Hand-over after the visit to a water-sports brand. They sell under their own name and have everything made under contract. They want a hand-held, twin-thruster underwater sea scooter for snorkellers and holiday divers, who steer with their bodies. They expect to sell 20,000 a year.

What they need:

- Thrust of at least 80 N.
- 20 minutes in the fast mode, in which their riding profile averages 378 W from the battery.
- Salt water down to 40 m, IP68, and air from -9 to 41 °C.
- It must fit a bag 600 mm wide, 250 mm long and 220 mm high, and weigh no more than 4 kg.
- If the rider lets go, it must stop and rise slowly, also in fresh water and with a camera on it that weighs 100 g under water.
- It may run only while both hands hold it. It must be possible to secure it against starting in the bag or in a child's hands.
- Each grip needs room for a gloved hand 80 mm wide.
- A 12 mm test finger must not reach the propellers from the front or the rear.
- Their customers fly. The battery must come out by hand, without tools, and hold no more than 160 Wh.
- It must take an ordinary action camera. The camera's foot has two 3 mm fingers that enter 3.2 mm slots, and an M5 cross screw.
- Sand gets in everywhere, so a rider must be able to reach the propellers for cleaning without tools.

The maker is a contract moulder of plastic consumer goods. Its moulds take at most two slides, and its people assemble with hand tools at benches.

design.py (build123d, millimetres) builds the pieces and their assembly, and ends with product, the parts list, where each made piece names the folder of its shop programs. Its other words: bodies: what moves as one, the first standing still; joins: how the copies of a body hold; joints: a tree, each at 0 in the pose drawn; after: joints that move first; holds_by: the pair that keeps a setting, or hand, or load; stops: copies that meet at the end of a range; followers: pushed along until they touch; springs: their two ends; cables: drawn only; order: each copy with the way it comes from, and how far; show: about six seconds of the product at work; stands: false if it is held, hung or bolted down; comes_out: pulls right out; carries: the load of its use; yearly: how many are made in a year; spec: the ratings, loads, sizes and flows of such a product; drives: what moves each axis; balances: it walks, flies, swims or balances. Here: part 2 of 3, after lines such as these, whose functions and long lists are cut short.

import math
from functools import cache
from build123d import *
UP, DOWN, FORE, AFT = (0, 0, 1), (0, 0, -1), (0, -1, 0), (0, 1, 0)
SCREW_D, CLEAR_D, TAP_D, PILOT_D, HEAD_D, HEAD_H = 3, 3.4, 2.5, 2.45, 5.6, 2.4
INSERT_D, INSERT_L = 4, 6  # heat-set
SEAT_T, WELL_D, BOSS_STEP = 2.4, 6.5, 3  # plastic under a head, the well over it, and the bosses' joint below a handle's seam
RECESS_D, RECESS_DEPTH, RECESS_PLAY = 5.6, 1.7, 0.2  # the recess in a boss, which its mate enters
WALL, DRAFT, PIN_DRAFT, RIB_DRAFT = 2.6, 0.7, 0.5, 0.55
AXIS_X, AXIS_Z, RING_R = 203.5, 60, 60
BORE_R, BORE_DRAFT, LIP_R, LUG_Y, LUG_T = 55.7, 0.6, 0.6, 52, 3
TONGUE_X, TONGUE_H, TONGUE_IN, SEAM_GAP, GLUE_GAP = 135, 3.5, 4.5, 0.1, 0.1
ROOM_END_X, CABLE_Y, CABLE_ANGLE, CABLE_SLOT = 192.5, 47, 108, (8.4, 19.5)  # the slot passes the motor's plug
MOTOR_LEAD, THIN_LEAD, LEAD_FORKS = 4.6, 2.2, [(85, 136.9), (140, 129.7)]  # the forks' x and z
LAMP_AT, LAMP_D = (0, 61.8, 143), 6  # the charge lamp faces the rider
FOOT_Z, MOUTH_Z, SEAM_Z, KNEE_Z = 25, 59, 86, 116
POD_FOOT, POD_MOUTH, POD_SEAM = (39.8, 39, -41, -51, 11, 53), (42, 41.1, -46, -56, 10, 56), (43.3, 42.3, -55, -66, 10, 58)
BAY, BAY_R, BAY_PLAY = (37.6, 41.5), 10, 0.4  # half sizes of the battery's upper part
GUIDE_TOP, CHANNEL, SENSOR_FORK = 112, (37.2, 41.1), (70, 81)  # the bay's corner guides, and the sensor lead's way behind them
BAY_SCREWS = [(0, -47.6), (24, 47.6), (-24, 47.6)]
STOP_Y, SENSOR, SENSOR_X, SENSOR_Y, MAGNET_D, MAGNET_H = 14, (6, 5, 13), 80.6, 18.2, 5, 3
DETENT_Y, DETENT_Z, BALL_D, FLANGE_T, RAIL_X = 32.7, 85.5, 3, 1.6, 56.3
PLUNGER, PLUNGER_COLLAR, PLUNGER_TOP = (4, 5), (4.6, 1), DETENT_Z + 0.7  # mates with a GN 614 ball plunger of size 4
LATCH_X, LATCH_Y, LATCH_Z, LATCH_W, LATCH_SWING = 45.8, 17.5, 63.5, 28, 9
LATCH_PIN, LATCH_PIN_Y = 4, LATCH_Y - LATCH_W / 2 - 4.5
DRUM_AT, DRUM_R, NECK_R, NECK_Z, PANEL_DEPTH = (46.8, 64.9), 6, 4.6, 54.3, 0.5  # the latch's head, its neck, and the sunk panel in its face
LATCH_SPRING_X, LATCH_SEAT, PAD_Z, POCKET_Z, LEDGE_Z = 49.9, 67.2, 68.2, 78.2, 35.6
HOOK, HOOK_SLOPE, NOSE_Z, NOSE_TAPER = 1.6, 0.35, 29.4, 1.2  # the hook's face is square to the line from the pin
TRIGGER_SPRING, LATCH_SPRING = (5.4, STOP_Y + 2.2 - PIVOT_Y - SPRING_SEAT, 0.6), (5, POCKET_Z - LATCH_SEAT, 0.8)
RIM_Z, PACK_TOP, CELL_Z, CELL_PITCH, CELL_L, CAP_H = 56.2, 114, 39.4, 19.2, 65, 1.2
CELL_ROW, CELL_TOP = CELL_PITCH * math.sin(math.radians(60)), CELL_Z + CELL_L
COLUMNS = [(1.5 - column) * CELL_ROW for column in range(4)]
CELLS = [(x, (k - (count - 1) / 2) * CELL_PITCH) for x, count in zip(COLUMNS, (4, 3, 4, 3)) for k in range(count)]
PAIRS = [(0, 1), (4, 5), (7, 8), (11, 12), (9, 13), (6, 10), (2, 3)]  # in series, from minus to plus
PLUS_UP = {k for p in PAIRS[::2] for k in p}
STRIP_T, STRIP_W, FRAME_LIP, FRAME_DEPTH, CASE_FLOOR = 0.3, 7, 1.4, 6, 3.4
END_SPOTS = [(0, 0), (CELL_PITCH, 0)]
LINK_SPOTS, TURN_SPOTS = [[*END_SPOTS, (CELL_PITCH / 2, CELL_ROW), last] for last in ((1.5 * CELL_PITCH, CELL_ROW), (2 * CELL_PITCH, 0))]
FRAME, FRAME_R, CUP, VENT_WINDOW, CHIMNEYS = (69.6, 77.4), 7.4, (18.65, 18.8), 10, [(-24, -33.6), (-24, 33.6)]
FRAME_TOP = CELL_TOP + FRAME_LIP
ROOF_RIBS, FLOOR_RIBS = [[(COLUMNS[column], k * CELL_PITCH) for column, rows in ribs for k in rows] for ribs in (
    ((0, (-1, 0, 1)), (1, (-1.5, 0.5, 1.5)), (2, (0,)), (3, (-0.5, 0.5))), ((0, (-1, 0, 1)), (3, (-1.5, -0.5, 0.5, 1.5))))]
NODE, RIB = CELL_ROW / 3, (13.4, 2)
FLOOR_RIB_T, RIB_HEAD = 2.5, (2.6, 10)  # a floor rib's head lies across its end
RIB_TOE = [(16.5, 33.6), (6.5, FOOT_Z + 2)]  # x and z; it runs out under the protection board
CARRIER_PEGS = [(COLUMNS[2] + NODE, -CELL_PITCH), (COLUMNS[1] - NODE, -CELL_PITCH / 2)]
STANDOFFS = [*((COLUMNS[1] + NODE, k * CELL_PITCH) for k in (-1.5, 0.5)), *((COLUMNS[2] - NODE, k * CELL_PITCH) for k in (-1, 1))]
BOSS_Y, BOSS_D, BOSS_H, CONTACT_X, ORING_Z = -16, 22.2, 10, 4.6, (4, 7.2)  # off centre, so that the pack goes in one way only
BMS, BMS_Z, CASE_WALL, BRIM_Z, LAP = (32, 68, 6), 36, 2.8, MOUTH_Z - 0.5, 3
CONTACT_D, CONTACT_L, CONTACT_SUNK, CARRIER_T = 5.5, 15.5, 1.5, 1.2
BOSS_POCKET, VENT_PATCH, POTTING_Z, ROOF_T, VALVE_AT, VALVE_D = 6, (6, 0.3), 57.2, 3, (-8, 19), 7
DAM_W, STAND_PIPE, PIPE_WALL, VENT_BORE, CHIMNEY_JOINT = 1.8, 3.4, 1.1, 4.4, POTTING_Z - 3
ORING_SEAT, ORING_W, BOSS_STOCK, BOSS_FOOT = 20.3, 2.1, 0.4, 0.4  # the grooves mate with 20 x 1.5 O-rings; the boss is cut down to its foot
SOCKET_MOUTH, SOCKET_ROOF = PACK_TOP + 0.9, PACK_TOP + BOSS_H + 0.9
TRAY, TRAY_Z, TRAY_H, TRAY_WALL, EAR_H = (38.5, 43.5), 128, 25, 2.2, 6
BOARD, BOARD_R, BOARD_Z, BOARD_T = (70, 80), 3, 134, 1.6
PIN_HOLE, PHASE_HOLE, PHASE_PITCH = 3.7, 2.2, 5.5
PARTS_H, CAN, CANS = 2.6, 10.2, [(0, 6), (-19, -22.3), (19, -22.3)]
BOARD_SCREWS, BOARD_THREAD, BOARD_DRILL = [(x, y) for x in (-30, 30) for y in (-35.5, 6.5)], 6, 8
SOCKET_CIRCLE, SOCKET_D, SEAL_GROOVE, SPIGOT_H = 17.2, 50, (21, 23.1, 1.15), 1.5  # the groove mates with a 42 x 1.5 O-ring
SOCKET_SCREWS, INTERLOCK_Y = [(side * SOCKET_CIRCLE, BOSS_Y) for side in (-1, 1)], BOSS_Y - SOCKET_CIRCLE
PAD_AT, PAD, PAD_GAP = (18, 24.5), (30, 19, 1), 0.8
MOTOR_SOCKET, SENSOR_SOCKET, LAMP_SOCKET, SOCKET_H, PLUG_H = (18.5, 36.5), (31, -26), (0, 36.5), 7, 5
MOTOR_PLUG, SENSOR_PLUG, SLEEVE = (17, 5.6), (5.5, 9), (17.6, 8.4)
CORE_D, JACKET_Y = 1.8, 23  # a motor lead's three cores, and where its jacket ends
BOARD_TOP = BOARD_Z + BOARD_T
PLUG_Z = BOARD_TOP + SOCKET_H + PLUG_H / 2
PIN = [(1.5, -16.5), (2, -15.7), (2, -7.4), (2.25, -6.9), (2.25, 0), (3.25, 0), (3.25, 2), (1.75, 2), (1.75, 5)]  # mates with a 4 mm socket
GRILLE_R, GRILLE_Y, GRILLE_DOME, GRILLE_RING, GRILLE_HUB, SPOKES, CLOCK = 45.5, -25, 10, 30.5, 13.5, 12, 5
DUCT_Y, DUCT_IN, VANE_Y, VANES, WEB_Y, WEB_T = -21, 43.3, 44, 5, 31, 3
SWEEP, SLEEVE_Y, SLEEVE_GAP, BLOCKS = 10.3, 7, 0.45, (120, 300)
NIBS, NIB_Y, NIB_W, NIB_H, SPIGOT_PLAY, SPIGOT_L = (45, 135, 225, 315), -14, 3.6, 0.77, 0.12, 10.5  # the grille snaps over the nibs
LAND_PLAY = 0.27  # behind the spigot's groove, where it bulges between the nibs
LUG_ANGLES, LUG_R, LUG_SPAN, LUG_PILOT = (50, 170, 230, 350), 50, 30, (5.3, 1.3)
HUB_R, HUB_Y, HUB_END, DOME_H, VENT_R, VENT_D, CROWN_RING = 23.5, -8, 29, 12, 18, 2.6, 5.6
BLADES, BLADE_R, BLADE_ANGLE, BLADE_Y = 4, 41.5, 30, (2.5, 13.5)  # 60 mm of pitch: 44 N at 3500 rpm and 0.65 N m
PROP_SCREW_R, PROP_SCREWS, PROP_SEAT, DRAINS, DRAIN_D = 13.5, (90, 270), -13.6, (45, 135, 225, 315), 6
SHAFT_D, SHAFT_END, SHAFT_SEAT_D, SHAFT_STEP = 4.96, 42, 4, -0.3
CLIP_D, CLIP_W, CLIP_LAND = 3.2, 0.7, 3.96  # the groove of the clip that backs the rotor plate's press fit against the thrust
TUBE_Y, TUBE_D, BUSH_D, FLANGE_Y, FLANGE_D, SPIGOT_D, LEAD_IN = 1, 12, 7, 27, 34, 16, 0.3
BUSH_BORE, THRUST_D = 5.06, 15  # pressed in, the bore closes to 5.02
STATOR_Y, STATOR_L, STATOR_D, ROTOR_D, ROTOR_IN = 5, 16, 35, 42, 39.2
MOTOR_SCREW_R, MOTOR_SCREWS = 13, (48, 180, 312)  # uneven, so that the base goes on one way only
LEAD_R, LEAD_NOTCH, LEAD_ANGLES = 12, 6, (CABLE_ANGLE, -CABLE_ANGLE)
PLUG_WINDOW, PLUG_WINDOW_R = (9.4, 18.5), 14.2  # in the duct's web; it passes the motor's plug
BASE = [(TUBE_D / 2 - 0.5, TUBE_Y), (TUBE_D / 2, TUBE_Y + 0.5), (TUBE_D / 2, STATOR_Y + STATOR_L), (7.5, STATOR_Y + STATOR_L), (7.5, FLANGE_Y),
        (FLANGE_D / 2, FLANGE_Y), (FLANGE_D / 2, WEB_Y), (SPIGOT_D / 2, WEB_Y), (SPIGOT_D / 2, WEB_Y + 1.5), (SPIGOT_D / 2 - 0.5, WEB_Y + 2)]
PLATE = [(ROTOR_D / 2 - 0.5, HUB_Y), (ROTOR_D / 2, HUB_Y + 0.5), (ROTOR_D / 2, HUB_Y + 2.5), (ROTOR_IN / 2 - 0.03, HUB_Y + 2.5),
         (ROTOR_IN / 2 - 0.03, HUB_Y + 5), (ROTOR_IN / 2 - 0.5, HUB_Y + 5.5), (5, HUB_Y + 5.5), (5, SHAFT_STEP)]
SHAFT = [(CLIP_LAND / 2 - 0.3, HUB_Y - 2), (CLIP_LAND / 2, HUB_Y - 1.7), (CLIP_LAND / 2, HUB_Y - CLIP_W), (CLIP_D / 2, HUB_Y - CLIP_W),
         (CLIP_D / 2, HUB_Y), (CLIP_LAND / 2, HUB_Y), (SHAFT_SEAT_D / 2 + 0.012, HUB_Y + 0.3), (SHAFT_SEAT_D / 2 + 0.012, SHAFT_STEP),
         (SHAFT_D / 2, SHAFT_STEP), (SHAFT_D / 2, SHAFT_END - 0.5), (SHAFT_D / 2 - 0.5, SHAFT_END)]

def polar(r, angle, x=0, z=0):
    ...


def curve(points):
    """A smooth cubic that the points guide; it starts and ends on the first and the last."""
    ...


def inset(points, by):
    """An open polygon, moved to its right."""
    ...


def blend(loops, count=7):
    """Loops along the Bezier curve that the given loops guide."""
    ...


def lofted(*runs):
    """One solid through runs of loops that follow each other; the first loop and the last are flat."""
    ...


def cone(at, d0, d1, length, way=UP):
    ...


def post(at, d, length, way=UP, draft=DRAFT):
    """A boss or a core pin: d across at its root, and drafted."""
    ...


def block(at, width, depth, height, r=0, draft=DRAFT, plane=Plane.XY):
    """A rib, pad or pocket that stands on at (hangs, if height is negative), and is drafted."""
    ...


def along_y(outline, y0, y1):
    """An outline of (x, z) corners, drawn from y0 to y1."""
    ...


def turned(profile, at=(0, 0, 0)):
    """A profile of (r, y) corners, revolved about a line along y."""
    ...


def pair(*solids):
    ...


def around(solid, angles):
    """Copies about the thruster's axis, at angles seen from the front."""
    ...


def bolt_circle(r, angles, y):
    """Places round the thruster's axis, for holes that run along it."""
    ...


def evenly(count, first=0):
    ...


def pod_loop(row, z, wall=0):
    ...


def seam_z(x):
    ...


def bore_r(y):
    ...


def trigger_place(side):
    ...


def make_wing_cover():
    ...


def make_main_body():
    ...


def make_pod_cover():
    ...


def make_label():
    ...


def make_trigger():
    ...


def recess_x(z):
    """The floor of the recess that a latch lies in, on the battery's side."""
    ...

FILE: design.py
def latch_window():
    """The slot over the hook, and the sunk panel above it."""
    def flaring(low, high, half, drop):
        outlines = [[(x + run - LATCH_X, y * (half + run / 20), z + h * run / 40 - LATCH_Z)
                     for y, (x, z), h in ((-1, low, -drop), (1, low, -drop), (1, high, 2), (-1, high, 2))] for run in (0, 40)]
        return Solid.make_loft([Wire.make_polygon(points) for points in outlines], ruled=True)
    floor = recess_x(LEDGE_Z) + 0.1
    return flaring((floor, LEDGE_Z + 0.1), (floor, LEDGE_Z + 2.4), 10, 4).fuse(
        flaring((40.9 - PANEL_DEPTH, LEDGE_Z + 1.2), (42.05 - PANEL_DEPTH, NECK_Z - 1), 9.6, 2)).solid()


def make_battery_latch():
    # It opens by lifting its nose out of the recess. Its head is a drum round the pin, on which a gripping hand has no lever
    root, play = recess_x(LEDGE_Z), 0.15
    heel = [(42.6, LATCH_Z - 1), (41.96, MOUTH_Z + 1.8), (41.87, MOUTH_Z - 0.2)]  # rests on the pod's wall, also while the pack is out
    hook = [(root + play, LEDGE_Z - play * HOOK_SLOPE), (root - HOOK, LEDGE_Z + HOOK * HOOK_SLOPE), (root - HOOK, LEDGE_Z - 0.1)]
    neck = [polar(NECK_R, angle, DRUM_AT[0], NECK_Z) for angle in (180, 135)]
    drum = [polar(DRUM_R, angle, *DRUM_AT) for angle in (-90, -35, 17)]
    tail = drum[-1]
    trough = [(tail[0] - 1.6, tail[1]), (tail[0] - 1.6, LATCH_Z + 0.6), (LATCH_X + 2.6, LATCH_Z - 0.4)]
    on_pin = lambda *points: [(x - LATCH_X, z - LATCH_Z) for x, z in points]
    outline = on_pin(*neck, *drum, *trough, (43.5, LATCH_Z), *heel, (recess_x(57.4) + play, 57.4), *hook,
                     (root + 1, NOSE_Z), (root + 1.8, NOSE_Z), (root + 2.4, 31.5))
    def section(y):
        at = [(x, y, z) for x, z in inset([outline[-1], *outline, outline[0]], -abs(y) * 0.011)[1:-1]]
        return Wire([Edge.make_three_point_arc(*at[:3]), Edge.make_three_point_arc(*at[2:5]), *map(Edge.make_line, at[4:], [*at[5:], at[0]])])
    with BuildPart() as latch:
        add(Solid.make_loft([section(k * LATCH_W / 2) for k in (-1, 0, 1)], ruled=True))
        add([post((0, 0, 0), 7, LATCH_W / 2, (0, way, 0), RIB_DRAFT) for way in (1, -1)])
        # A bridge over the trough seats the spring on its peg, and is the stop
        with BuildSketch(Plane.XZ):
            Polygon(*on_pin((LATCH_X, LATCH_Z - 1), (tail[0] - 1, LATCH_Z - 1), (tail[0] - 0.15, tail[1] - 1), (tail[0] - 0.15, LATCH_SEAT),
                            (LATCH_X, LATCH_SEAT)), align=None)
        extrude(amount=3.6, both=True, taper=RIB_DRAFT)
        add(post((LATCH_SPRING_X - LATCH_X, 0, LATCH_SEAT - LATCH_Z - 0.5), 3, 2.5, draft=5))
        add([latch_window(), *(cone((0, 0, 0), LATCH_PIN + 0.2, LATCH_PIN + 0.47, LATCH_W / 2 + 1, (0, way, 0)) for way in (1, -1))],
            mode=Mode.SUBTRACT)
        # The nose's corners taper, so that it finds its recess
        with BuildSketch(Plane.YZ):
            low, side = NOSE_Z - LATCH_Z, LATCH_W / 2
            for way in (1, -1):
                Polygon((way * (side - NOSE_TAPER), low), (way * (side + NOSE_TAPER), low), (way * (side + NOSE_TAPER), low + 8), align=None)
        extrude(amount=12, both=True, mode=Mode.SUBTRACT)
    return latch.part


def make_spring(outer, length, wire):
    with BuildPart() as spring:
        with BuildSketch():
            Circle(outer / 2)
            Circle(outer / 2 - wire, mode=Mode.SUBTRACT)
        extrude(amount=length)
    return spring.part


def make_trigger_spring():
    return make_spring(*TRIGGER_SPRING)


def make_latch_spring():
    return make_spring(*LATCH_SPRING)


# ---- Battery
def pack_skin(wall=0, floor=0):
    heel = blend([pod_loop(POD_FOOT, FOOT_Z + floor, 9.5), pod_loop(POD_FOOT, FOOT_Z + floor, wall + 0.9), pod_loop(POD_FOOT, FOOT_Z + 12, wall)], 5)
    return lofted(heel, [heel[-1], pod_loop(POD_MOUTH, MOUTH_Z, wall)])


def latch_recess():
    def level(x, z, half, rise=0):
        return Wire.make_polygon([(x, LATCH_Y - half, z), (x + 8, LATCH_Y - half, z - rise), (x + 8, LATCH_Y + half, z - rise),
                                  (x, LATCH_Y + half, z)])
    half, deep = LATCH_W / 2 + 0.3, HOOK + 0.3
    ledge = recess_x(LEDGE_Z) - deep
    return Solid.make_loft([level(recess_x(20), 20, half + 0.5), level(recess_x(62), 62, half)], ruled=True).fuse(
        Solid.make_loft([level(ledge - 0.3, 20, half + 0.3), level(ledge, LEDGE_Z + deep * HOOK_SLOPE + 0.02, half, 8 * HOOK_SLOPE)], ruled=True)).solid()


def recess_backing(more=0):
    """Carries the case's wall round a latch's recess."""
    return block((39.9, LATCH_Y, FOOT_Z), 8 + 2 * more, LATCH_W + 7 + 2 * more, BRIM_Z - FOOT_Z, draft=1.5)


def floor_rib(x, y, height):
    """From the wall to a head under the frame's node, and on down to the floor as a toe."""
    side, node, top = math.copysign(1, x), abs(x) - NODE, FOOT_Z + height
    outline = [(45, FOOT_Z + 2), (45, top), (node - RIB_HEAD[0] / 2, top), *RIB_TOE]
    rib = block((side * 25, y, FOOT_Z), 44, FLOOR_RIB_T, height) & along_y([(side * u, z) for u, z in outline], y - 5, y + 5)
    return [rib, block((side * node, y, FOOT_Z), *RIB_HEAD, height, 0.8)] if abs(y) < 1.2 * CELL_PITCH else [rib]


def make_battery_case():
    height = CELL_Z - FRAME_LIP - 0.1 - FOOT_Z
    # Ribs that lead the water's load from the floor into the lower cell frame, and pads behind the latches' ledges
    ribs = [*(part for x, y in FLOOR_RIBS for part in floor_rib(x, y, height)),
            *(block((x, side * 48, FOOT_Z), FLOOR_RIB_T, 24, height) for x in COLUMNS[::2] for side in (1, -1)),
            *pair(block((37.4, LATCH_Y, FOOT_Z), 7.4, LATCH_W + 7.6, height), recess_backing())]
    with BuildPart() as case:
        add(pack_skin())
        add(pack_skin(CASE_WALL, CASE_FLOOR), mode=Mode.SUBTRACT)
        add([rib & pack_skin(1.2, 1.5) for rib in ribs])
        split(bisect_by=Plane.XY.offset(RIM_Z), keep=Keep.BOTTOM)
        add(pair(latch_recess()), mode=Mode.SUBTRACT)
    return case.part


def latch_funnel():
    # Leads the latch's nose into its recess and lifts the hook onto the brim
    level = lambda x, half, z: Wire.make_polygon([(x, LATCH_Y - half, z), (46, LATCH_Y - half, z), (46, LATCH_Y + half, z), (x, LATCH_Y + half, z)])
    x, half = recess_x(BRIM_Z), LATCH_W / 2 + 0.3
    return Solid.make_loft([level(x + 0.1, half - 0.1, RIM_Z + 0.3), level(x - 0.7, half + 1.1, BRIM_Z + 0.2)], ruled=True)


def lid_room(top, inward=0):
    foot = RIM_Z - LAP - 0.5
    return block((0, 0, foot), 2 * (BAY[0] - inward) - 4.3, 2 * (BAY[1] - inward) - 4.3, top - foot, BAY_R - 2 - inward, RIB_DRAFT)


@cache
def lid_moulding():
    """The lid with its contact boss still plain and over size."""
    top, ceiling, stock, vent = PACK_TOP + BOSS_H, PACK_TOP - ROOF_T, BOSS_D / 2 + BOSS_STOCK, (0, BOSS_Y + BOSS_POCKET)
    # The lip is glued into the case all round, and steps in behind the latches' recesses
    lip = (pack_skin(CASE_WALL + GLUE_GAP) & block((0, 0, RIM_Z - LAP), 120, 150, LAP, draft=0)).cut(*pair(recess_backing(GLUE_GAP)))
    inside = lofted([pod_loop(POD_MOUTH, RIM_Z - LAP - 0.1, 5.2), pod_loop(POD_MOUTH, RIM_Z + 0.1, 5.3)]).cut(*pair(recess_backing(1.9)))
    with BuildPart() as lid:
        add(pack_skin() & block((0, 0, RIM_Z), 120, 150, BRIM_Z - RIM_Z, draft=0))
        add(lip.cut(inside))
        add(pair(latch_recess(), latch_funnel()), mode=Mode.SUBTRACT)
        with BuildSketch(Plane.XY.offset(BRIM_Z)):
            RectangleRounded(2 * BAY[0], 2 * BAY[1], BAY_R)
        extrude(amount=PACK_TOP - BRIM_Z, taper=RIB_DRAFT)
        fillet(lid.faces().sort_by(Axis.Z)[-1].edges(), 3)
        # The upper cell frame's rim is sealed to this ledge all round, which dams the resin
        add([lid_room(FRAME_TOP + GLUE_GAP), lid_room(ceiling, DAM_W)], mode=Mode.SUBTRACT)
        # Ribs that lead the water's load through the upper cell frame into the resin; none touches a cell or a strip
        add([block((x, y, ceiling + 1), *RIB, FRAME_TOP + 0.1 - ceiling - 1) for x, y in ROOF_RIBS])
        # Stand-pipes keep the inlets of valve and vent clear of any resin that weeps onto the ceiling while the lid lies upturned
        add([post((*at, ceiling), d + 2 * PIPE_WALL, STAND_PIPE, DOWN) for at, d in ((VALVE_AT, VALVE_D), (vent, VENT_BORE))])
        add(post((*VALVE_AT, PACK_TOP), VALVE_D + GLUE_GAP, ROOF_T + STAND_PIPE, DOWN, PIN_DRAFT), mode=Mode.SUBTRACT)
        # The contact boss
        with BuildSketch(Plane.XZ.offset(-BOSS_Y)):
            Polygon((0, PACK_TOP - 1), (stock + 0.15, PACK_TOP - 1), (stock, top - 2.1), (stock - 1.2, top), (0, top), align=None)
        revolve(axis=Axis((0, BOSS_Y, 0), UP))
        # Each contact ends under a shoulder, out of the reach of a key or a coin
        bore = make_revolved([(0, ceiling - 0.5), (3.7, ceiling - 0.5), (CONTACT_D / 2 + 0.15, ceiling + 0.9), (CONTACT_D / 2 + 0.04, top - CONTACT_SUNK),
                              (2.2, top - CONTACT_SUNK), (2.2, top - 0.6), (2.7, top), (0, top)])
        add(pair(bore.solid().translate((CONTACT_X, BOSS_Y, 0))), mode=Mode.SUBTRACT)
        add([block((0, BOSS_Y - BOSS_POCKET, ceiling), 9, VENT_BORE, top - 2.4 - ceiling, 2),
             *pair(post((4.6, vent[1], ceiling), 2.4, top - 3 - ceiling, draft=PIN_DRAFT)),
             post((*vent, ceiling - STAND_PIPE), VENT_BORE, top - 2.4 - ceiling + STAND_PIPE)], mode=Mode.SUBTRACT)
        # Under its patch, this hole lets in the air that the boss traps in the socket
        with Locations((*vent, top)):
            CounterBoreHole(0.75, VENT_PATCH[0] / 2 + 0.2, VENT_PATCH[1], 3)
    return lid.part


def make_battery_lid():
    with BuildPart() as lid:
        add(lid_moulding())
        # The boss's lands and both O-ring grooves are cut in one set-up, so that no seam of the mould crosses a seat
        with BuildSketch(Plane.XZ.offset(-BOSS_Y)):
            with Locations((BOSS_D / 2, PACK_TOP + BOSS_FOOT)):
                Rectangle(2, BOSS_H, align=(Align.MIN, Align.MIN))
            with Locations(*[(ORING_SEAT / 2, PACK_TOP + z) for z in ORING_Z]):
                Rectangle(2, ORING_W, align=(Align.MIN, Align.CENTER))
        revolve(axis=Axis((0, BOSS_Y, 0), UP), mode=Mode.SUBTRACT)
    return lid.part


def frame_blank(end, height):
    """A cell frame's outline, from the cells' end at that height."""
    with BuildPart() as blank:
        with BuildSketch(Plane.XY.offset(end)):
            Polygon(*[CELLS[k] for k in (0, 1, 2, 3, 6, 10, 13, 12, 11, 7, 4)], align=None)
            offset(amount=10.6)
        extrude(amount=abs(height), dir=(0, 0, height), taper=RIB_DRAFT)
        add(block((0, 0, end), *FRAME, height, FRAME_R, RIB_DRAFT), mode=Mode.INTERSECT)
    return blank.part.solid()


def chimneys(end, way, d=9.8):
    """Two tubes lead the leads and a venting cell's gas through the resin. The upper frame's pass right through it, so their joint stays dry."""
    return [post((x, y, end), d, abs(end - CHIMNEY_JOINT), (0, 0, -way), RIB_DRAFT) for x, y in CHIMNEYS]


def frame_pins():
    """They carry the case's floor up into the resin."""
    return [post((x + side * NODE, y, CELL_Z + FRAME_DEPTH), 3.3, POTTING_Z + 5 - CELL_Z - FRAME_DEPTH, draft=PIN_DRAFT)
            for x, y in FLOOR_RIBS if abs(y) < 1.2 * CELL_PITCH for side in (1, -1)]


def frame_pockets(end, way):
    """A cup for each cell and a recess for each strip. Over a plus end the cup's floor is a ring that covers the can's rim and leaves the vent free."""
    plus = [k for k in range(len(CELLS)) if (k in PLUS_UP) == (way > 0)]
    cups = [cone((x, y, end - way * CAP_H * (k in plus)), *CUP, FRAME_DEPTH + 1, (0, 0, -way)) for k, (x, y) in enumerate(CELLS)]
    windows = [cone((*CELLS[k], end - way * CAP_H), VENT_WINDOW, VENT_WINDOW, CAP_H + FRAME_LIP, (0, 0, way)) for k in plus]
    joined = [[CELLS[k] for p in PAIRS[max(n - 1, 0):n + 1] for k in p] for n in range(way > 0, len(PAIRS) + 1, 2)]
    recesses = [Solid.extrude(strip_outline(spots, STRIP_W + 0.6).translate((0, 0, end)), (0, 0, way * FRAME_LIP)) for spots in joined]
    # Where a cup's wall would be too thin to fill, it is left open: between two cells, and at the flats of the rim
    between = [(a, b) for a in CELLS for b in CELLS if a < b and math.dist(a, b) < CELL_PITCH + 1]
    outward = [((x, y), (x + dx, y + dy)) for x, y in CELLS for dx, dy in ((CELL_PITCH, 0), (-CELL_PITCH, 0), (0, CELL_PITCH), (0, -CELL_PITCH))
               if abs(x + dx / 2) > FRAME[0] / 2 - 1 or abs(y + dy / 2) > FRAME[1] / 2 - 1]
    floor = lambda *spots: end - way * CAP_H * any(CELLS[k] in spots for k in plus)
    gaps = [block((Vector(a) + Vector(b)) / 2 + Vector(0, 0, floor(a, b)), 4, width, -way * (FRAME_DEPTH + 1), draft=-1,
                  plane=Plane((0, 0, 0), Vector(b) - Vector(a), UP))
            for spans, width in ((between, 4), (outward, 6.4)) for a, b in spans]
    mouths = [post((x, y, end), 7.6, FRAME_LIP, (0, 0, way), -3) for x, y in CHIMNEYS]
    return [*cups, *windows, *recesses, *gaps, *chimneys(end, way, 7.6), *mouths]


def make_upper_frame():
    # It dams the resin: a bead of non-sag sealant in each cup beds the cell, and one round its rim seals it to the lid's ledge
    with BuildPart() as frame:
        add([frame_blank(CELL_TOP, -FRAME_DEPTH), block((0, 0, CELL_TOP), *FRAME, FRAME_LIP, FRAME_R, RIB_DRAFT), *chimneys(CELL_TOP, 1)])
        add(frame_pockets(CELL_TOP, 1), mode=Mode.SUBTRACT)
        with Locations(*[(x, y, FRAME_TOP) for x, y in CARRIER_PEGS]):
            Hole(1.03, 3)
    return frame.part


def make_lower_frame():
    # The protection board hangs on its four studs
    with BuildPart() as frame:
        add([frame_blank(CELL_Z, FRAME_DEPTH), frame_blank(CELL_Z, -FRAME_LIP), *chimneys(CELL_Z, -1), *frame_pins()])
        add([post((x, y, CELL_Z), 9.8, FRAME_LIP, DOWN, 1) for x, y in CHIMNEYS])
        add([post((x, y, CELL_Z - FRAME_LIP), 3.2, CELL_Z - FRAME_LIP - BMS_Z, DOWN) for x, y in STANDOFFS])
        add(frame_pockets(CELL_Z, -1), mode=Mode.SUBTRACT)
    return frame.part


def make_contact_carrier():
    # Holds the contacts while they are wired, takes the pins' push, and parts them from the strips
    seat = FRAME_TOP
    with BuildPart() as carrier:
        add(block((0, BOSS_Y + 1.5, seat), 19, 14, CARRIER_T, 2))
        add(pair(post((CONTACT_X, BOSS_Y, seat + CARRIER_T), CONTACT_D + 2.4, 3)))
        add([post((x, y, seat), 2, 2.6, DOWN, 0) for x, y in CARRIER_PEGS])
        add(pair(post((CONTACT_X, BOSS_Y, seat + CARRIER_T), CONTACT_D + 0.06, 3, draft=0),
                 block((CONTACT_X + 3, BOSS_Y, seat + CARRIER_T), 4, 3.2, 3, draft=-1)), mode=Mode.SUBTRACT)
    return carrier.part


def make_pack_potting(*cells):
    # Poured into the upturned lid before the case goes on. It backs the tower's walls and leads the cells' heat to them,
    # and leaves both ends of every cell free
    with BuildPart() as resin:
        add(lid_room(CELL_TOP))
        split(bisect_by=Plane.XY.offset(POTTING_Z), keep=Keep.TOP)
        add([frame_blank(CELL_TOP, -FRAME_DEPTH), *chimneys(CELL_TOP, 1), *frame_pins(), *cells], mode=Mode.SUBTRACT)
    return resin.solids().sort_by(SortBy.VOLUME)[-1]


def strip_outline(spots, width=STRIP_W):
    """An arm between each two neighbours. A turn strip has only the three from its middle cell, and leaves the node between them to a floor rib."""
    arms = [(a, b) for a in spots for b in spots if a < b and math.dist(a, b) < CELL_PITCH + 1]
    middles = [spot for spot in spots if sum(spot in arm for arm in arms) == 3]
    with BuildSketch() as outline:
        for a, b in arms:
            if len(middles) != 1 or middles[0] in (a, b):
                with Locations(Pos((a[0] + b[0]) / 2, (a[1] + b[1]) / 2) * Rot(0, 0, math.degrees(math.atan2(b[1] - a[1], b[0] - a[0])))):
                    SlotCenterToCenter(CELL_PITCH, width)
    return Face(outline.sketch.face().outer_wire())


def make_strip(spots):
    with BuildPart() as strip:
        extrude(strip_outline(spots), STRIP_T, UP)
    return strip.part


def make_end_strip():
    return make_strip(END_SPOTS)


def make_link_strip():
    return make_strip(LINK_SPOTS)


def make_turn_strip():
    return make_strip(TURN_SPOTS)

def strip_place(a, b, c, on_top):
    """A strip with its first three spots on those cells."""
    start, run = Vector(CELLS[a]), Vector(CELLS[b]) - Vector(CELLS[a])
    up = math.copysign(1, run.cross(Vector(CELLS[c]) - start).Z)
    z = (CELL_TOP if on_top else CELL_Z - STRIP_T) + STRIP_T * (up < 0)
    return Plane(start + Vector(0, 0, z), run, (0, 0, up)).location


# ---- Controller
def make_battery_socket():
    # An O-ring in its flange seals it to the tray, and its screws come from inside that ring
    inner, outer, deep = SEAL_GROOVE
    with BuildPart() as socket:
        with BuildSketch(Plane.XZ):
            Polygon((0, SOCKET_ROOF), (BOSS_D / 2 + 0.1, SOCKET_ROOF), (BOSS_D / 2 + 0.18, SOCKET_MOUTH + 2.2), (BOSS_D / 2 + 1.3, SOCKET_MOUTH),
                    (13.7, SOCKET_MOUTH), (13.8, SOCKET_ROOF), (SOCKET_D / 2 - 0.05, SOCKET_ROOF), (SOCKET_D / 2, TRAY_Z),
                    (outer, TRAY_Z), (outer, TRAY_Z - deep), (inner, TRAY_Z - deep), (inner, TRAY_Z), (0, TRAY_Z), align=None)
        revolve(axis=Axis.Z)
        add(block((0, 0, TRAY_Z), *SLEEVE, BOARD_Z - 2 - TRAY_Z, 4))
        with PolarLocations(SOCKET_CIRCLE, 3, 180, 270):
            add(post((0, 0, SOCKET_ROOF), 7.6, BOSS_H, DOWN))
        add([post((x, 0, TRAY_Z), PILOT_D, 11.6, DOWN, PIN_DRAFT) for x, _ in SOCKET_SCREWS], mode=Mode.SUBTRACT)
        # The third boss holds the magnet that switches the pack on
        add([post((0, -SOCKET_CIRCLE, SOCKET_MOUTH), MAGNET_D + 2 * GLUE_GAP, MAGNET_H, draft=0), post((0, -SOCKET_CIRCLE, TRAY_Z), 4, 8.4, DOWN)],
            mode=Mode.SUBTRACT)
        with Locations((0, 0, TRAY_Z)), GridLocations(2 * CONTACT_X, 0, 2, 1):
            Hole(PIN[4][0] - 0.025, 6)
    return socket.part


def make_socket_pin():
    with BuildPart() as pin:
        with BuildSketch(Plane.XZ):
            Polygon(*PIN, (0, PIN[-1][1]), (0, PIN[0][1]), align=None)
        revolve(axis=Axis.Z)
    return pin.part


def tray_room(top=TRAY_Z + TRAY_H + 1):
    return block((0, 0, TRAY_Z + TRAY_WALL), 2 * TRAY[0] - 6, 2 * TRAY[1] - 6, top - TRAY_Z - TRAY_WALL, 3.2, -2)


@cache
def tray_casting():
    with BuildPart() as tray:
        add(block((0, 0, TRAY_Z), 2 * TRAY[0], 2 * TRAY[1], TRAY_H, 6, 1))
        add([block((x, y - math.copysign(1.5, y), TRAY_Z), 8, 11, EAR_H, 3.2, 2) for x, y in BAY_SCREWS])
        add(tray_room(), mode=Mode.SUBTRACT)
        add([post((x, y, TRAY_Z), 7, length, way, 3) for x, y in BOARD_SCREWS for length, way in ((BOARD_Z - TRAY_Z, UP), (4.5, DOWN))])
        add([post((x, y, TRAY_Z), RECESS_D - 0.4, SPIGOT_H, DOWN, 5) for x, y in BAY_SCREWS])
        # Raised floors under the two bridges, with water behind them
        add(pair(block((*PAD_AT, TRAY_Z), PAD[0] + 1.6, PAD[1] + 1.6, BOARD_Z - PAD_GAP - TRAY_Z, 2, 5)))
        add(pair(block((*PAD_AT, TRAY_Z), PAD[0] - 3.4, PAD[1] - 3.4, 2.8, 2, 8)), mode=Mode.SUBTRACT)
        add(block((0, BOSS_Y, TRAY_Z + 3), SLEEVE[0] + 0.8, SLEEVE[1] + 0.8, -3, 4.3, 4), mode=Mode.SUBTRACT)
    return tray.part


def make_controller_tray():
    with BuildPart() as tray:
        add(tray_casting())
        # Its only threads are blind, and lie under the resin
        for x, y in BOARD_SCREWS:
            add([cone((x, y, BOARD_Z), SCREW_D, SCREW_D, BOARD_THREAD, DOWN), cone((x, y, BOARD_Z), TAP_D, TAP_D, BOARD_DRILL, DOWN),
                 cone((x, y, BOARD_Z - BOARD_DRILL), TAP_D, 0, 0.75, DOWN)], mode=Mode.SUBTRACT)
        with Locations(*[(x, y, TRAY_Z + EAR_H) for x, y in BAY_SCREWS], *[(x, y, TRAY_Z) for x, y in SOCKET_SCREWS]):
            Hole(CLEAR_D / 2, EAR_H + SPIGOT_H)
    return tray.part


def make_controller_board():
    with BuildPart() as board:
        with BuildSketch():
            RectangleRounded(*BOARD, BOARD_R)
            with Locations(*BOARD_SCREWS):
                Circle(1.6, mode=Mode.SUBTRACT)
            with Locations((-CONTACT_X, BOSS_Y), (CONTACT_X, BOSS_Y)):
                Circle(PIN_HOLE / 2, mode=Mode.SUBTRACT)
            with Locations((-MOTOR_SOCKET[0], MOTOR_SOCKET[1]), MOTOR_SOCKET), GridLocations(PHASE_PITCH, 0, 3, 1):
                Circle(PHASE_HOLE / 2, mode=Mode.SUBTRACT)
        extrude(amount=BOARD_T)
    return board.part


def motor_way():
    """The corners of the motor lead at +x, from the end of its jacket to the stator."""
    on_spoke = lambda r, y: (polar(r, CABLE_ANGLE, AXIS_X)[0], y, polar(r, CABLE_ANGLE, 0, AXIS_Z)[1])
    return [(MOTOR_SOCKET[0], JACKET_Y, PLUG_Z), (MOTOR_SOCKET[0], 8, PLUG_Z), (45, 8, 163), (70, CABLE_Y, 138.5), (100, CABLE_Y, 135.3),
            on_spoke(67, CABLE_Y), on_spoke(LEAD_R, CABLE_Y + 1.5), on_spoke(LEAD_R, STATOR_Y + STATOR_L + 2)]


def core_ways():
    """Its three cores, from the plug to the jacket."""
    x, face = MOTOR_SOCKET[0], MOTOR_SOCKET[1] - MOTOR_PLUG[1] / 2
    return [[*((x + k * PHASE_PITCH, y, PLUG_Z) for y in (face, face - 2)), *((x + k, y, PLUG_Z + rise) for y in (JACKET_Y + 2, JACKET_Y))]
            for k, rise in ((-1, -0.6), (0, 1.2), (1, -0.6))]


def sensor_way():
    (x, y), beside, rim, z = SENSOR_SOCKET, TRAY[0] + 2.5, TRAY_Z + TRAY_H + 2, SENSOR_FORK[1]
    return [(x, y + SENSOR_PLUG[1] / 2, PLUG_Z), (x, -17, PLUG_Z), (x + 1, -7, rim), (beside, 3, rim), (beside, 26, 130),
            (*CHANNEL, GUIDE_TOP + 5), (*CHANNEL, z), (SENSOR_X, CHANNEL[1], z), (SENSOR_X, SENSOR_Y + 1.3, seam_z(SENSOR_X) + SENSOR[2] / 2)]


def lamp_way():
    (x, y), (_, wall, z), over = LAMP_SOCKET, LAMP_AT, PLUG_Z + 14.5
    return [(x, y - SENSOR_PLUG[0] / 2, PLUG_Z), (x, y - 10, PLUG_Z), (x, y - 10, over), (x, wall - 11.5, over), (x, wall - 11.5, z), (x, wall - 4, z)]


def bends(d, corners):
    """The places and ways of a cable along straight runs, with bends of 3.2 diameters' radius between them."""
    corners = [Vector(c) for c in corners]
    ways = [(b - a).normalized() for a, b in zip(corners, corners[1:])]
    through = [(corners[0], ways[0])]
    for corner, before, after in zip(corners[1:], ways, ways[1:]):
        reach = 3.2 * d * math.tan(math.radians(before.get_angle(after)) / 2)
        through += [(corner - before * reach, before), (corner + after * reach, after)]
    return [*through, (corners[-1], ways[-1])]


def lead_room(d, corners):
    """The room that a lead takes over its first two bends."""
    through = bends(d, corners[:4])
    path = [Edge.make_tangent_arc(a, way, b) if k % 2 else Edge.make_line(a, b) for k, ((a, way), (b, _)) in enumerate(zip(through, through[1:]))]
    return Solid.sweep(Face(Wire.make_circle(d / 2 + 0.02, Plane(origin=through[0][0], z_dir=through[0][1]))), Wire(path))


def make_potting():
    # Poured in the hull once the leads are plugged in. It covers every plug, and wets the last stretch of each lead's jacket
    # and each core of the motors' leads, so no contact and no open cable end lies in the water
    top, mated = BOARD_TOP, SOCKET_H + PLUG_H
    with BuildPart() as resin:
        add(tray_room(TRAY_Z + TRAY_H - 1))
        add([tray_casting(), block((0, 0, BOARD_Z), *BOARD, BOARD_T, BOARD_R, 0), block((0, BOSS_Y, TRAY_Z), *SLEEVE, BOARD_Z - 2 - TRAY_Z, 4)],
            mode=Mode.SUBTRACT)
        # Room that the board's parts take
        add([block((0, 0, top), BOARD[0] - 3, BOARD[1] - 4, PARTS_H, 1, 0),
             *(block((x, y, top), CAN + 0.6, CAN + 0.6, CAN + 0.4, draft=0) for x, y in CANS)], mode=Mode.SUBTRACT)
        add([*(cone((x, y, z), HEAD_D, HEAD_D, HEAD_H) for z, screws in ((top, BOARD_SCREWS), (TRAY_Z + TRAY_WALL, SOCKET_SCREWS)) for x, y in screws),
             block((*LAMP_SOCKET, top), *SENSOR_PLUG[::-1], mated, 2, 0),
             *(cone((side * CONTACT_X, BOSS_Y, BOARD_Z - 2), 6.5, 6.5, 5) for side in (1, -1))], mode=Mode.SUBTRACT)
        add(pair(block((*PAD_AT, BOARD_Z), PAD[0], PAD[1], TRAY_Z - BOARD_Z, draft=0), block((*MOTOR_SOCKET, top), *MOTOR_PLUG, mated, 2, 0),
                 block((*SENSOR_SOCKET, top), *SENSOR_PLUG, mated, 2, 0)), mode=Mode.SUBTRACT)
        add([*pair(lead_room(MOTOR_LEAD, motor_way()), *(lead_room(CORE_D, way) for way in core_ways()), lead_room(THIN_LEAD, sensor_way())),
             lead_room(THIN_LEAD, lamp_way())], mode=Mode.SUBTRACT)
    return resin.part


# ---- Thruster
def sector(r0, r1, angle, span, y, length, draft):
    """A piece of a ring, from y along the axis, narrowing by its draft."""
    with BuildPart() as part:
        with BuildSketch(Plane.XZ.offset(-y)):
            Circle(r1)
            Circle(r0, mode=Mode.SUBTRACT)
            Polygon((0, 0), polar(2 * r1, angle - span / 2), polar(2 * r1, angle + span / 2), align=None, mode=Mode.INTERSECT)
        extrude(amount=-length, taper=draft)
    return part.part.solid()


def ahead_of_sweep(y):
    return Solid.make_box(160, 60, 160, Plane((-80, -60, -80))).rotate(Axis.Z, SWEEP).translate((0, y, 0))


def lead_notches(reach=62):
    """Where the motor's lead crosses behind a vane; the duct is turned half round for the other side."""
    return around(block(((reach + 15) / 2, LUG_Y + 1, 0), reach - 15, 6.2, LUG_Y + 1 - VANE_Y, draft=3, plane=Plane.XZ), LEAD_ANGLES)


def duct_r(y):
    return DUCT_IN - (y - DUCT_Y) * math.tan(math.radians(BORE_DRAFT))


def nib_outline(play=0, land=0):
    """From front to rear: a ramp of 21 degrees leads the grille in, and one of 30 holds it. It catches by 0.5, and takes a pull of 90 to 135 N."""
    wall, crest = duct_r(NIB_Y), duct_r(NIB_Y) - NIB_H - play / 6
    return [(wall - play, NIB_Y - 2.15 - play), (crest, NIB_Y - 0.15 - 3 * play), (crest, NIB_Y + 0.15),
            (wall - land, NIB_Y + 0.15 + (wall - land - crest) * math.sqrt(3))]


def nib_channels():
    # Behind each nib, for the bar of the mould that forms its back
    floor = turned([(42.2, NIB_Y), (duct_r(NIB_Y) + 0.1, NIB_Y), (43.95, LUG_Y + 1), (39.6, LUG_Y + 1)])
    return around((floor & block((DUCT_IN, LUG_Y + 1, 0), 14, NIB_W + 5.6, 70, draft=2.2, plane=Plane.XZ)).solid(), NIBS)


def make_duct():
    ribs = [a for a in evenly(SPOKES, CLOCK) if min(abs(a - b) for b in BLOCKS) > 10]
    with BuildPart() as sleeve:
        add(turned([(bore_r(y) - SLEEVE_GAP - inward, y) for inward, y in ((0, LUG_Y), (0, -10), (1.8, -10), (1.8, LUG_Y))]))
        add(ahead_of_sweep(SLEEVE_Y), mode=Mode.SUBTRACT)
    with BuildPart() as duct:
        add(around(block((49.85, LUG_Y, 0), 10.3, 2.2, 55, draft=0.52, plane=Plane.XZ), ribs))
        add(ahead_of_sweep(SLEEVE_Y + 3), mode=Mode.SUBTRACT)
        add(turned([(DUCT_IN + 0.3, DUCT_Y), *((duct_r(y), y) for y in (DUCT_Y + 0.3, VANE_Y)), (42.7, LUG_Y), (46.25, LUG_Y), (GRILLE_R, DUCT_Y)]))
        add(sleeve.part)
        add(nib_channels(), mode=Mode.SUBTRACT)
        nib = turned([*nib_outline(), (DUCT_IN + 0.5, NIB_Y + 2), (DUCT_IN + 0.5, NIB_Y - 2)])
        add(around((nib & block((DUCT_IN, NIB_Y, -NIB_W / 2), 6, 6, NIB_W, draft=0)).solid(), NIBS))
        # Two hollow blocks in the gap
        for angle in BLOCKS:
            front = SLEEVE_Y + 5 + polar(LUG_R, angle)[0] * math.tan(math.radians(SWEEP))
            add(sector(44.2, 54.9, angle, 24, LUG_Y, front - LUG_Y, RIB_DRAFT))
            add(sector(46.4, 53.3, angle, 20, LUG_Y, front + 2 - LUG_Y, BORE_DRAFT), mode=Mode.SUBTRACT)
        # Screw bosses on webs between the ribs, each with a pilot for the ring's lug; vanes, and the motor's cup
        add([sector(45, 54.6, a, LUG_SPAN, LUG_Y, -SEAT_T, 0) for a in LUG_ANGLES])
        add(around(post((LUG_R, LUG_Y, 0), 5.8, 12, FORE, PIN_DRAFT), LUG_ANGLES))
        add(around(block((LUG_R - 0.2, LUG_Y, 0), 9, 3.6, 11.5, plane=Plane.XZ), LUG_ANGLES))
        add(around(post((LUG_R, LUG_Y, 0), *LUG_PILOT, AFT, 8), LUG_ANGLES))
        add(around(post((LUG_R, LUG_Y + LUG_PILOT[1], 0), PILOT_D + 0.02, 13 + LUG_PILOT[1], FORE, PIN_DRAFT), LUG_ANGLES), mode=Mode.SUBTRACT)
        add(turned([(SPIGOT_D / 2 + 0.05, WEB_Y), (23.6, WEB_Y), (24, VANE_Y), (23.8, LUG_Y), (21.6, LUG_Y), (21.3, WEB_Y + WEB_T),
                    (SPIGOT_D / 2 + 0.1, WEB_Y + WEB_T)]))
        add(around(block((33.2, VANE_Y, 0), 21.4, 3.4, VANE_Y - WEB_Y - 1, draft=3.5, plane=Plane.XZ), evenly(VANES, CABLE_ANGLE)))
        add(lead_notches(), mode=Mode.SUBTRACT)
        with bolt_circle(MOTOR_SCREW_R, MOTOR_SCREWS, WEB_Y):
            Hole(CLEAR_D / 2, WEB_T + 1)
        add(around(block((PLUG_WINDOW_R, WEB_Y + WEB_T, 0), *PLUG_WINDOW, WEB_T, 3, 0, Plane.XZ), LEAD_ANGLES), mode=Mode.SUBTRACT)
    return duct.part


def dome_y(r):
    ball = ((GRILLE_R - 2) ** 2 + GRILLE_DOME ** 2) / (2 * GRILLE_DOME)
    return GRILLE_Y - GRILLE_DOME + ball - math.sqrt(ball ** 2 - r ** 2)


def grille_dome(behind):
    """Rim, middle and crown of the grille's dome, that far behind its face."""
    return [(r, dome_y(r) + behind) for r in (DUCT_IN - 2, GRILLE_R / 2, 0)]


def make_front_grille():
    pitch, spoke = 360 / SPOKES, 1.4
    with BuildSketch(Plane.XZ.offset(-GRILLE_Y - 3.5)) as windows:
        Polygon((0, 0), polar(50, -pitch / 2), polar(50, pitch / 2), align=None)
        offset(amount=-spoke / 2 - 0.1)
        Circle(DUCT_IN - 2.35, mode=Mode.INTERSECT)
        fillet(windows.vertices().sort_by(Axis.X)[0],
               (GRILLE_HUB - (spoke / 2 + 0.1) / math.sin(math.radians(pitch / 2))) / (1 / math.sin(math.radians(pitch / 2)) - 1))
    # The spigot's groove runs all round, so the grille goes on at any angle
    end = DUCT_Y + SPIGOT_L
    spigot = [(duct_r(DUCT_Y) - SPIGOT_PLAY, DUCT_Y), *nib_outline(SPIGOT_PLAY, LAND_PLAY), (duct_r(end) - LAND_PLAY, end - 1.8),
              (DUCT_IN - 1.05, end), (DUCT_IN - 1.88, end)]
    face, back = grille_dome(0), grille_dome(3)
    with BuildPart() as grille:
        with BuildSketch():
            with BuildLine():
                ThreePointArc(*face)
                ThreePointArc(*back)
                Line(face[2], back[2])
                Polyline(face[0], (GRILLE_R - 3.2, GRILLE_Y - 1.2), (GRILLE_R - 1.2, GRILLE_Y - 0.8), (GRILLE_R - 0.1, GRILLE_Y + 0.8),
                         (GRILLE_R, DUCT_Y), *spigot, back[0])
            make_face()
        revolve(axis=Axis.Y)
        add(around(extrude(windows.sketch, 15, taper=-0.6, mode=Mode.PRIVATE).solid(), evenly(SPOKES, CLOCK + pitch / 2)), mode=Mode.SUBTRACT)
        with BuildSketch():
            with Locations((GRILLE_RING, dome_y(GRILLE_RING))):
                Polygon((-0.6, 0.3), (0.6, 0.7), (0.7, 3.5), (-0.7, 3.1), align=None)
        revolve(axis=Axis.Y)
    return grille.part


def make_rear_guard():
    # Spokes, rings and tail cone behind the vanes
    face = LUG_Y + LUG_T
    with BuildPart() as guard:
        with BuildSketch():
            with BuildLine():
                Polyline((21.6, face), (21.7, LUG_Y), (23.7, LUG_Y), (23.8, face))
                Bezier((23.8, face), (23.4, 66), (14, 77), (2.5, 78))
                Line((2.5, 78), (2.5, 75.8))
                Bezier((2.5, 75.8), (12.7, 74.7), (21.2, 65), (21.6, face))
            make_face()
            for r, width in ((33.5, 1.6), (44.2, 2.6), (53.9, 2.2)):
                with Locations((r, face + 2)):
                    Trapezoid(width, 4, 87)
        revolve(axis=Axis.Y)
        add(around(block((38.3, face, 0), 32, 1.9, -3.9, draft=3, plane=Plane.XZ), evenly(SPOKES, CLOCK)))
        add([sector(44.2, 54.4, a, LUG_SPAN, face, WALL, 0) for a in LUG_ANGLES])
        add(around(post((LUG_R, face, 0), *LUG_PILOT, FORE, 3), LUG_ANGLES))
        with bolt_circle(LUG_R, LUG_ANGLES, face):
            Hole(CLEAR_D / 2, WALL + 1)
    return guard.part


def blade_line(t, r, turn=0):
    """The point at radius r on a blade's middle surface, t from -1 at its leading edge to 1 at its trailing edge."""
    x, z = polar(r, turn + math.degrees(math.atan(t * math.tan(math.radians(BLADE_ANGLE)))))
    return Vector(x, (sum(BLADE_Y) + t * (BLADE_Y[1] - BLADE_Y[0])) / 2, z)


def zigzag(r):
    """The mould's parting round the hub: along each blade, and back to the next one's leading edge."""
    runs = []
    for turn in evenly(BLADES):
        gap = 360 / BLADES - 2 * BLADE_ANGLE
        back = [(polar(r, turn + BLADE_ANGLE + gap * k / 6), BLADE_Y[1] + (BLADE_Y[0] - BLADE_Y[1]) * k / 6) for k in range(7)]
        runs += [[blade_line(k / 4 - 1, r, turn) for k in range(9)], [Vector(x, y, z) for (x, z), y in back]]
    return runs


def blade_section(out, thick):
    half, mid, rise = out * math.tan(math.radians(BLADE_ANGLE)), sum(BLADE_Y) / 2, (BLADE_Y[1] - BLADE_Y[0]) / 2
    side = lambda way, bulge: [Vector(out, mid + t * rise + way * (0.4 + bulge * full), t * half)
                               for t, full in ((-1, 0), (-0.6, 1.2), (0.2, 1.1), (1, 0))]
    front, back = side(-1, thick * 0.7), side(1, thick * 0.3)
    return Wire([curve(front), Edge.make_line(front[-1], back[-1]), curve(back[::-1]), Edge.make_line(back[0], front[0])])


def make_right_propeller():
    level = lambda r, y: [[Vector(p.X, y, p.Z) for p in run] for run in zigzag(r)]
    wires = [Wire([Edge.make_spline(run, parameters=list(range(len(run)))) for run in runs])
             for runs in (level(HUB_R + 0.1, HUB_Y), zigzag(HUB_R + 0.5), level(HUB_R + 0.1, HUB_END))]
    blade = Solid.make_loft([blade_section(17, 3.4), blade_section(BLADE_R + 1, 1)], ruled=True) & cone((0, -5, 0), 2 * BLADE_R, 2 * BLADE_R, 30, AFT)
    def dome(wall):
        with BuildPart() as part:
            with BuildSketch():
                with Locations((0, HUB_Y)):
                    Ellipse(HUB_R - wall, DOME_H - wall)
                    Rectangle(HUB_R, DOME_H, align=(Align.MIN, Align.MAX), mode=Mode.INTERSECT)
            revolve(axis=Axis.Y)
        return part.part
    with BuildPart() as propeller:
        add([Solid.make_loft(wires, ruled=True), dome(0)])
        add(around(blade.solid(), evenly(BLADES)))
        add([dome(WALL), turned([(0, HUB_Y), (ROTOR_D / 2 + 0.17, HUB_Y), (ROTOR_D / 2 + 0.55, HUB_END + 1), (0, HUB_END + 1)])], mode=Mode.SUBTRACT)
        add([s & dome(1.2) for s in around(post((PROP_SCREW_R, HUB_Y - DOME_H, 0), 9, DOME_H, AFT), PROP_SCREWS)])
        add(around(post((PROP_SCREW_R, HUB_Y - DOME_H, 0), WELL_D, PROP_SEAT - HUB_Y + DOME_H, AFT), PROP_SCREWS), mode=Mode.SUBTRACT)
        with bolt_circle(PROP_SCREW_R, PROP_SCREWS, HUB_Y):
            Hole(CLEAR_D / 2, DOME_H)
        with bolt_circle(VENT_R, DRAINS, HUB_Y - DOME_H / 2):
            Hole(VENT_D / 2, DOME_H / 2 + 1)
        # A fine ring round the gate on the dome's crown
        with BuildSketch():
            with Locations((CROWN_RING / 2, HUB_Y - DOME_H)):
                Trapezoid(1.4, 0.8, 60)
        revolve(axis=Axis.Y, mode=Mode.SUBTRACT)
    return propeller.part


def make_left_propeller():
    with BuildPart() as propeller:
        add(mirror(make_right_propeller(), Plane.YZ, mode=Mode.PRIVATE))
    return propeller.part


def chamfered_bore(d, rear, front):
    return [(d / 2 + LEAD_IN, rear), (d / 2, rear - LEAD_IN), (d / 2, front + LEAD_IN), (d / 2 + LEAD_IN, front)]


def make_motor_base():
    with BuildPart() as base:
        with BuildSketch():
            Polygon(*BASE, *chamfered_bore(BUSH_D, BASE[-1][1], TUBE_Y), align=None)
        revolve(axis=Axis.Y)
        with bolt_circle(MOTOR_SCREW_R, MOTOR_SCREWS, FLANGE_Y):
            Hole(SCREW_D / 2)
        # The lead is laid in from the rim, with its plug on
        with BuildSketch(Plane.XZ.offset(-FLANGE_Y)):
            for angle in LEAD_ANGLES:
                SlotCenterPoint(polar(FLANGE_D / 2, angle), polar(LEAD_R, angle), LEAD_NOTCH)
        extrude(amount=FLANGE_Y - WEB_Y, mode=Mode.SUBTRACT)
    return base.part


def make_rotor_plate():
    with BuildPart() as plate:
        with BuildSketch():
            Polygon(*PLATE, *chamfered_bore(SHAFT_SEAT_D, SHAFT_STEP, HUB_Y), align=None)
        revolve(axis=Axis.Y)
        with bolt_circle(PROP_SCREW_R, PROP_SCREWS, HUB_Y):
            Hole(SCREW_D / 2)
        with bolt_circle(PROP_SCREW_R, DRAINS, HUB_Y):
            Hole(DRAIN_D / 2)
    return plate.part


def make_motor_shaft():
    with BuildPart() as shaft:
        with BuildSketch():
            Polygon(*SHAFT, (0, SHAFT_END), (0, SHAFT[0][1]), align=None)
        revolve(axis=Axis.Y)
    return shaft.part


# ---- Bought parts
def make_revolved(profile, axis=Axis.Z):
    with BuildPart() as part:
        with BuildSketch(Plane.XZ if axis == Axis.Z else Plane.XY):
            Polygon(*profile, align=None)
        revolve(axis=axis)
    return part.part


def make_stator():
    with BuildPart() as stator:
        with BuildSketch(Plane.XZ.offset(-STATOR_Y)):
            Circle(STATOR_D / 2)
            Circle(STATOR_D / 2 - 1.5, mode=Mode.SUBTRACT)
            with PolarLocations(STATOR_D / 2, 9, 20):
                Rectangle(5, 2, mode=Mode.SUBTRACT)
            with PolarLocations(12, 9):
                Rectangle(9, 3)
            Circle(8.2)
            Circle(TUBE_D / 2 + 0.02, mode=Mode.SUBTRACT)
        extrude(amount=-STATOR_L)
        with BuildSketch(Plane.YZ.offset(9)):
            with Locations((STATOR_Y + STATOR_L / 2, 0)):
                SlotOverall(STATOR_L + 6, 6)
        add(around(extrude(amount=6.5, mode=Mode.PRIVATE).solid(), evenly(9)))
    return stator.part


def make_magnet_ring():
    with BuildPart() as ring:
        add(turned([(ROTOR_IN / 2, PLATE[3][1]), (ROTOR_D / 2, PLATE[3][1]), (ROTOR_D / 2, STATOR_Y + STATOR_L + 2),
                    (ROTOR_IN / 2, STATOR_Y + STATOR_L + 2)]))
        add([sector(STATOR_D / 2 + 0.5, ROTOR_IN / 2 + 0.1, a, 25, STATOR_Y, STATOR_L, 0) for a in evenly(12)])
    return ring.part


def make_collar():
    with BuildPart() as collar:
        add(turned([(2.5, 0), (5, 0), (5, 6), (2.5, 6)]))
        add(cone((0, 3, 0), 3, 3, 6), mode=Mode.SUBTRACT)
    return collar.part


def make_clip():
    with BuildPart() as clip:
        with BuildSketch():
            Circle(3.5)
            Circle(CLIP_D / 2, mode=Mode.SUBTRACT)
            Rectangle(4, 2.8, align=(Align.MIN, Align.CENTER), mode=Mode.SUBTRACT)
        extrude(amount=0.6)
    return clip.part


def make_screw(d, length, head, height, tip, cross=True):
    with BuildPart() as screw:
        add(make_revolved([(0, -length), (tip[0] / 2, -length), (d / 2, tip[1] - length), (d / 2, 0), (head / 2, 0),
                           (head / 2, height * (0.5 if cross else 0.9)), (head * (0.3 if cross else 0.45), height), (0, height)]))
        with BuildSketch(Plane.XY.offset(height)):
            if cross:
                Rectangle(2.8, 0.7)
                Rectangle(0.7, 2.8)
            else:
                RegularPolygon(1.25, 6, major_radius=False)
        extrude(amount=-1.3, mode=Mode.SUBTRACT)
    return screw.part


def make_camera_nut():
    with BuildPart() as nut:
        with BuildSketch():
            RegularPolygon(4, 6, major_radius=False)
        extrude(amount=4)
        with Locations((0, 0, 4)):
            Cylinder(3.8, 2.2, align=(Align.CENTER, Align.CENTER, Align.MIN))
        with Locations((0, 0, 6.2)):
            Sphere(3.8, arc_size1=0, align=(Align.CENTER, Align.CENTER, Align.MIN))
        Hole(2.5, 6)
    return nut.part


def make_ball():
    with BuildPart() as ball:
        Sphere(BALL_D / 2)
    return ball.part


def make_plunger():
    (d, length), (collar_d, collar_h) = PLUNGER, PLUNGER_COLLAR
    return make_revolved([(0, -length), (d / 2, -length), (d / 2, -collar_h), (collar_d / 2, -collar_h), (collar_d / 2, 0),
                          (BALL_D / 2 + 0.03, 0), (BALL_D / 2 + 0.03, -3.2), (0, -3.2)])


def make_bushing():
    with BuildPart() as bushing:
        add(make_revolved([(BUSH_BORE / 2, 1), (THRUST_D / 2, 1), (THRUST_D / 2, 0), (BUSH_D / 2 + 0.02, 0),
                           (BUSH_D / 2 + 0.02, -6), (BUSH_BORE / 2, -6)]))
        with Locations((0, 0, 1)), PolarLocations(THRUST_D / 3, 3):
            Box(6, 1.2, 0.8, mode=Mode.SUBTRACT)
    return bushing.part


def make_o_ring(inside):
    with BuildPart() as ring:
        Torus(inside / 2 + 0.75, 0.75)
    return ring.part


def make_block(width, depth, height, r=0):
    with BuildPart() as part:
        add(block((0, 0, 0), width, depth, height, r, 0))
    return part.part


def make_plug_socket(width, depth):
    with BuildPart() as socket:
        add(block((0, 0, 0), width, depth, SOCKET_H, 2, 0))
        add(block((0, 0, SOCKET_H), width - 2, depth - 2, 1 - SOCKET_H, 1, 0), mode=Mode.SUBTRACT)
    return socket.part


def make_plug(width, depth):
    with BuildPart() as plug:
        add([block((0, 0, 0), width, depth, PLUG_H, 2, 0), block((0, 0, 0), width - 1.98, depth - 1.98, 1.5 - SOCKET_H, 1, 0)])
    return plug.part


def make_protection_board():
    with BuildPart() as board:
        add([block((0, 0, 0), BMS[0], BMS[1], -1.6, 1, 0), block((0, 0, -1.6), 20, 56, 1.6 - BMS[2], 1, 0)])
    return board.part


# ---- Places
SIDES = {"left": -1, "right": 1}
AXES = [Pos(side * AXIS_X, 0, AXIS_Z) for side in SIDES.values()]
DUCTS = [AXES[0] * Rot(0, 180, 0), AXES[1]]
TRIGGERS = [trigger_place(side) for side in SIDES.values()]
LATCHES = [Pos(side * LATCH_X, LATCH_Y, LATCH_Z) * Rot(0, 0, 90 - 90 * side) for side in SIDES.values()]
FORWARD, REARWARD, DOWNWARD = Rot(90, 0, 0), Rot(-90, 0, 0), Rot(180, 0, 0)
SMALL_SOCKETS = [*(Pos(side * SENSOR_SOCKET[0], SENSOR_SOCKET[1], BOARD_TOP) for side in SIDES.values()), Pos(*LAMP_SOCKET, BOARD_TOP) * Rot(0, 0, 90)]
COLLAR_Y = BASE[-1][1] + 2
on_circle = lambda r, angle, y: Pos(polar(r, angle)[0], y, polar(r, angle)[1])

if __name__ == "__main__":
    duct, grille, guard = make_duct(), make_front_grille(), make_rear_guard()
    base, plate, shaft = make_motor_base(), make_rotor_plate(), make_motor_shaft()
    stator, magnet_ring, collar, clip = make_stator(), make_magnet_ring(), make_collar(), make_clip()
    trigger, latch, label = make_trigger(), make_battery_latch(), make_label()
    trigger_spring, latch_spring, pin, o_ring, bushing = make_trigger_spring(), make_latch_spring(), make_socket_pin(), make_o_ring(20), make_bushing()
    end_strip, link_strip, turn_strip = make_end_strip(), make_link_strip(), make_turn_strip()
    washer = make_revolved([(2.55, 0), (THRUST_D / 2, 0), (THRUST_D / 2, 1), (2.55, 1)])
    lamp = make_revolved([(0, -4), (4, -4), (4, 0), (LAMP_D / 2, 0), (LAMP_D / 2, 5), (LAMP_D / 2 - 1, 5.6), (0, 5.6)])
    valve = make_revolved([(0, -ROOF_T), (VALVE_D / 2, -ROOF_T), (VALVE_D / 2, 0), (5.5, 0), (5.5, 1), (4.5, 2), (0, 2)])
    set_screw = make_revolved([(0, 0), (1.5, 0), (1.5, -2.6), (1.1, -3), (0, -3)])
    # The latch pin's knurl is drawn as it lies in its hole
    dowel = make_revolved([(0, 0), (1.6, 0), (2, 0.4), (2, 34.5), (2.025, 35), (2.025, 39.6), (1.6, 40), (0, 40)])
    insert = make_revolved([(SCREW_D / 2, 0), (INSERT_D / 2, 0), (INSERT_D / 2, -INSERT_L), (SCREW_D / 2, -INSERT_L)])
    patch = make_revolved([(0, 0), (VENT_PATCH[0] / 2, 0), (VENT_PATCH[0] / 2, -VENT_PATCH[1]), (0, -VENT_PATCH[1])])
    magnet = make_revolved([(0, 0), (MAGNET_D / 2, 0), (MAGNET_D / 2, MAGNET_H), (0, MAGNET_H)])
    cell = make_revolved([(0, 0), (8.8, 0), (9.2, 0.5), (9.2, 63.3), (8.8, CELL_L - CAP_H), (3.3, CELL_L - CAP_H), (3.3, CELL_L), (0, CELL_L)])
    contact = make_revolved([(2, 0), (CONTACT_D / 2, 0), (CONTACT_D / 2, -CONTACT_L), (0, -CONTACT_L), (0, -10), (2, -10)])
    tapping = {length: make_screw(2.9, length, 5.5, 2.4, (0.6, 2.3)) for length in (13, 16)}
    pan = {length: make_screw(SCREW_D, length, HEAD_D, HEAD_H, (2.3, 0.4)) for length in (6, 8, 12)}
    cap = {length: make_screw(SCREW_D, length, 5.5, 3, (2.3, 0.4), cross=False) for length in (8, 55)}
    sensor, pad = make_block(*SENSOR), make_block(*PAD)
    motor_socket, motor_plug = make_plug_socket(*MOTOR_PLUG), make_plug(*MOTOR_PLUG)
    sensor_socket, sensor_plug = make_plug_socket(*SENSOR_PLUG), make_plug(*SENSOR_PLUG)
    cells = [(Pos(x, y, CELL_Z) if k in PLUS_UP else Pos(x, y, CELL_TOP) * DOWNWARD) * cell for k, (x, y) in enumerate(CELLS)]
    ends = [strip_place(*on) * end_strip for on in ((0, 1, 4, False), (2, 3, 6, True))]
    links = [strip_place(*on) * link_strip for on in ((0, 1, 4, True), (7, 8, 4, False), (7, 8, 11, True), (6, 10, 9, True))]
    turns = [strip_place(*on) * turn_strip for on in ((13, 12, 9, False), (2, 6, 3, False))]
    assembly = Compound(children=[
        make_main_body(),  # Main body-1
        make_wing_cover(),  # Wing cover-1
        make_pod_cover(),  # Pod cover-1
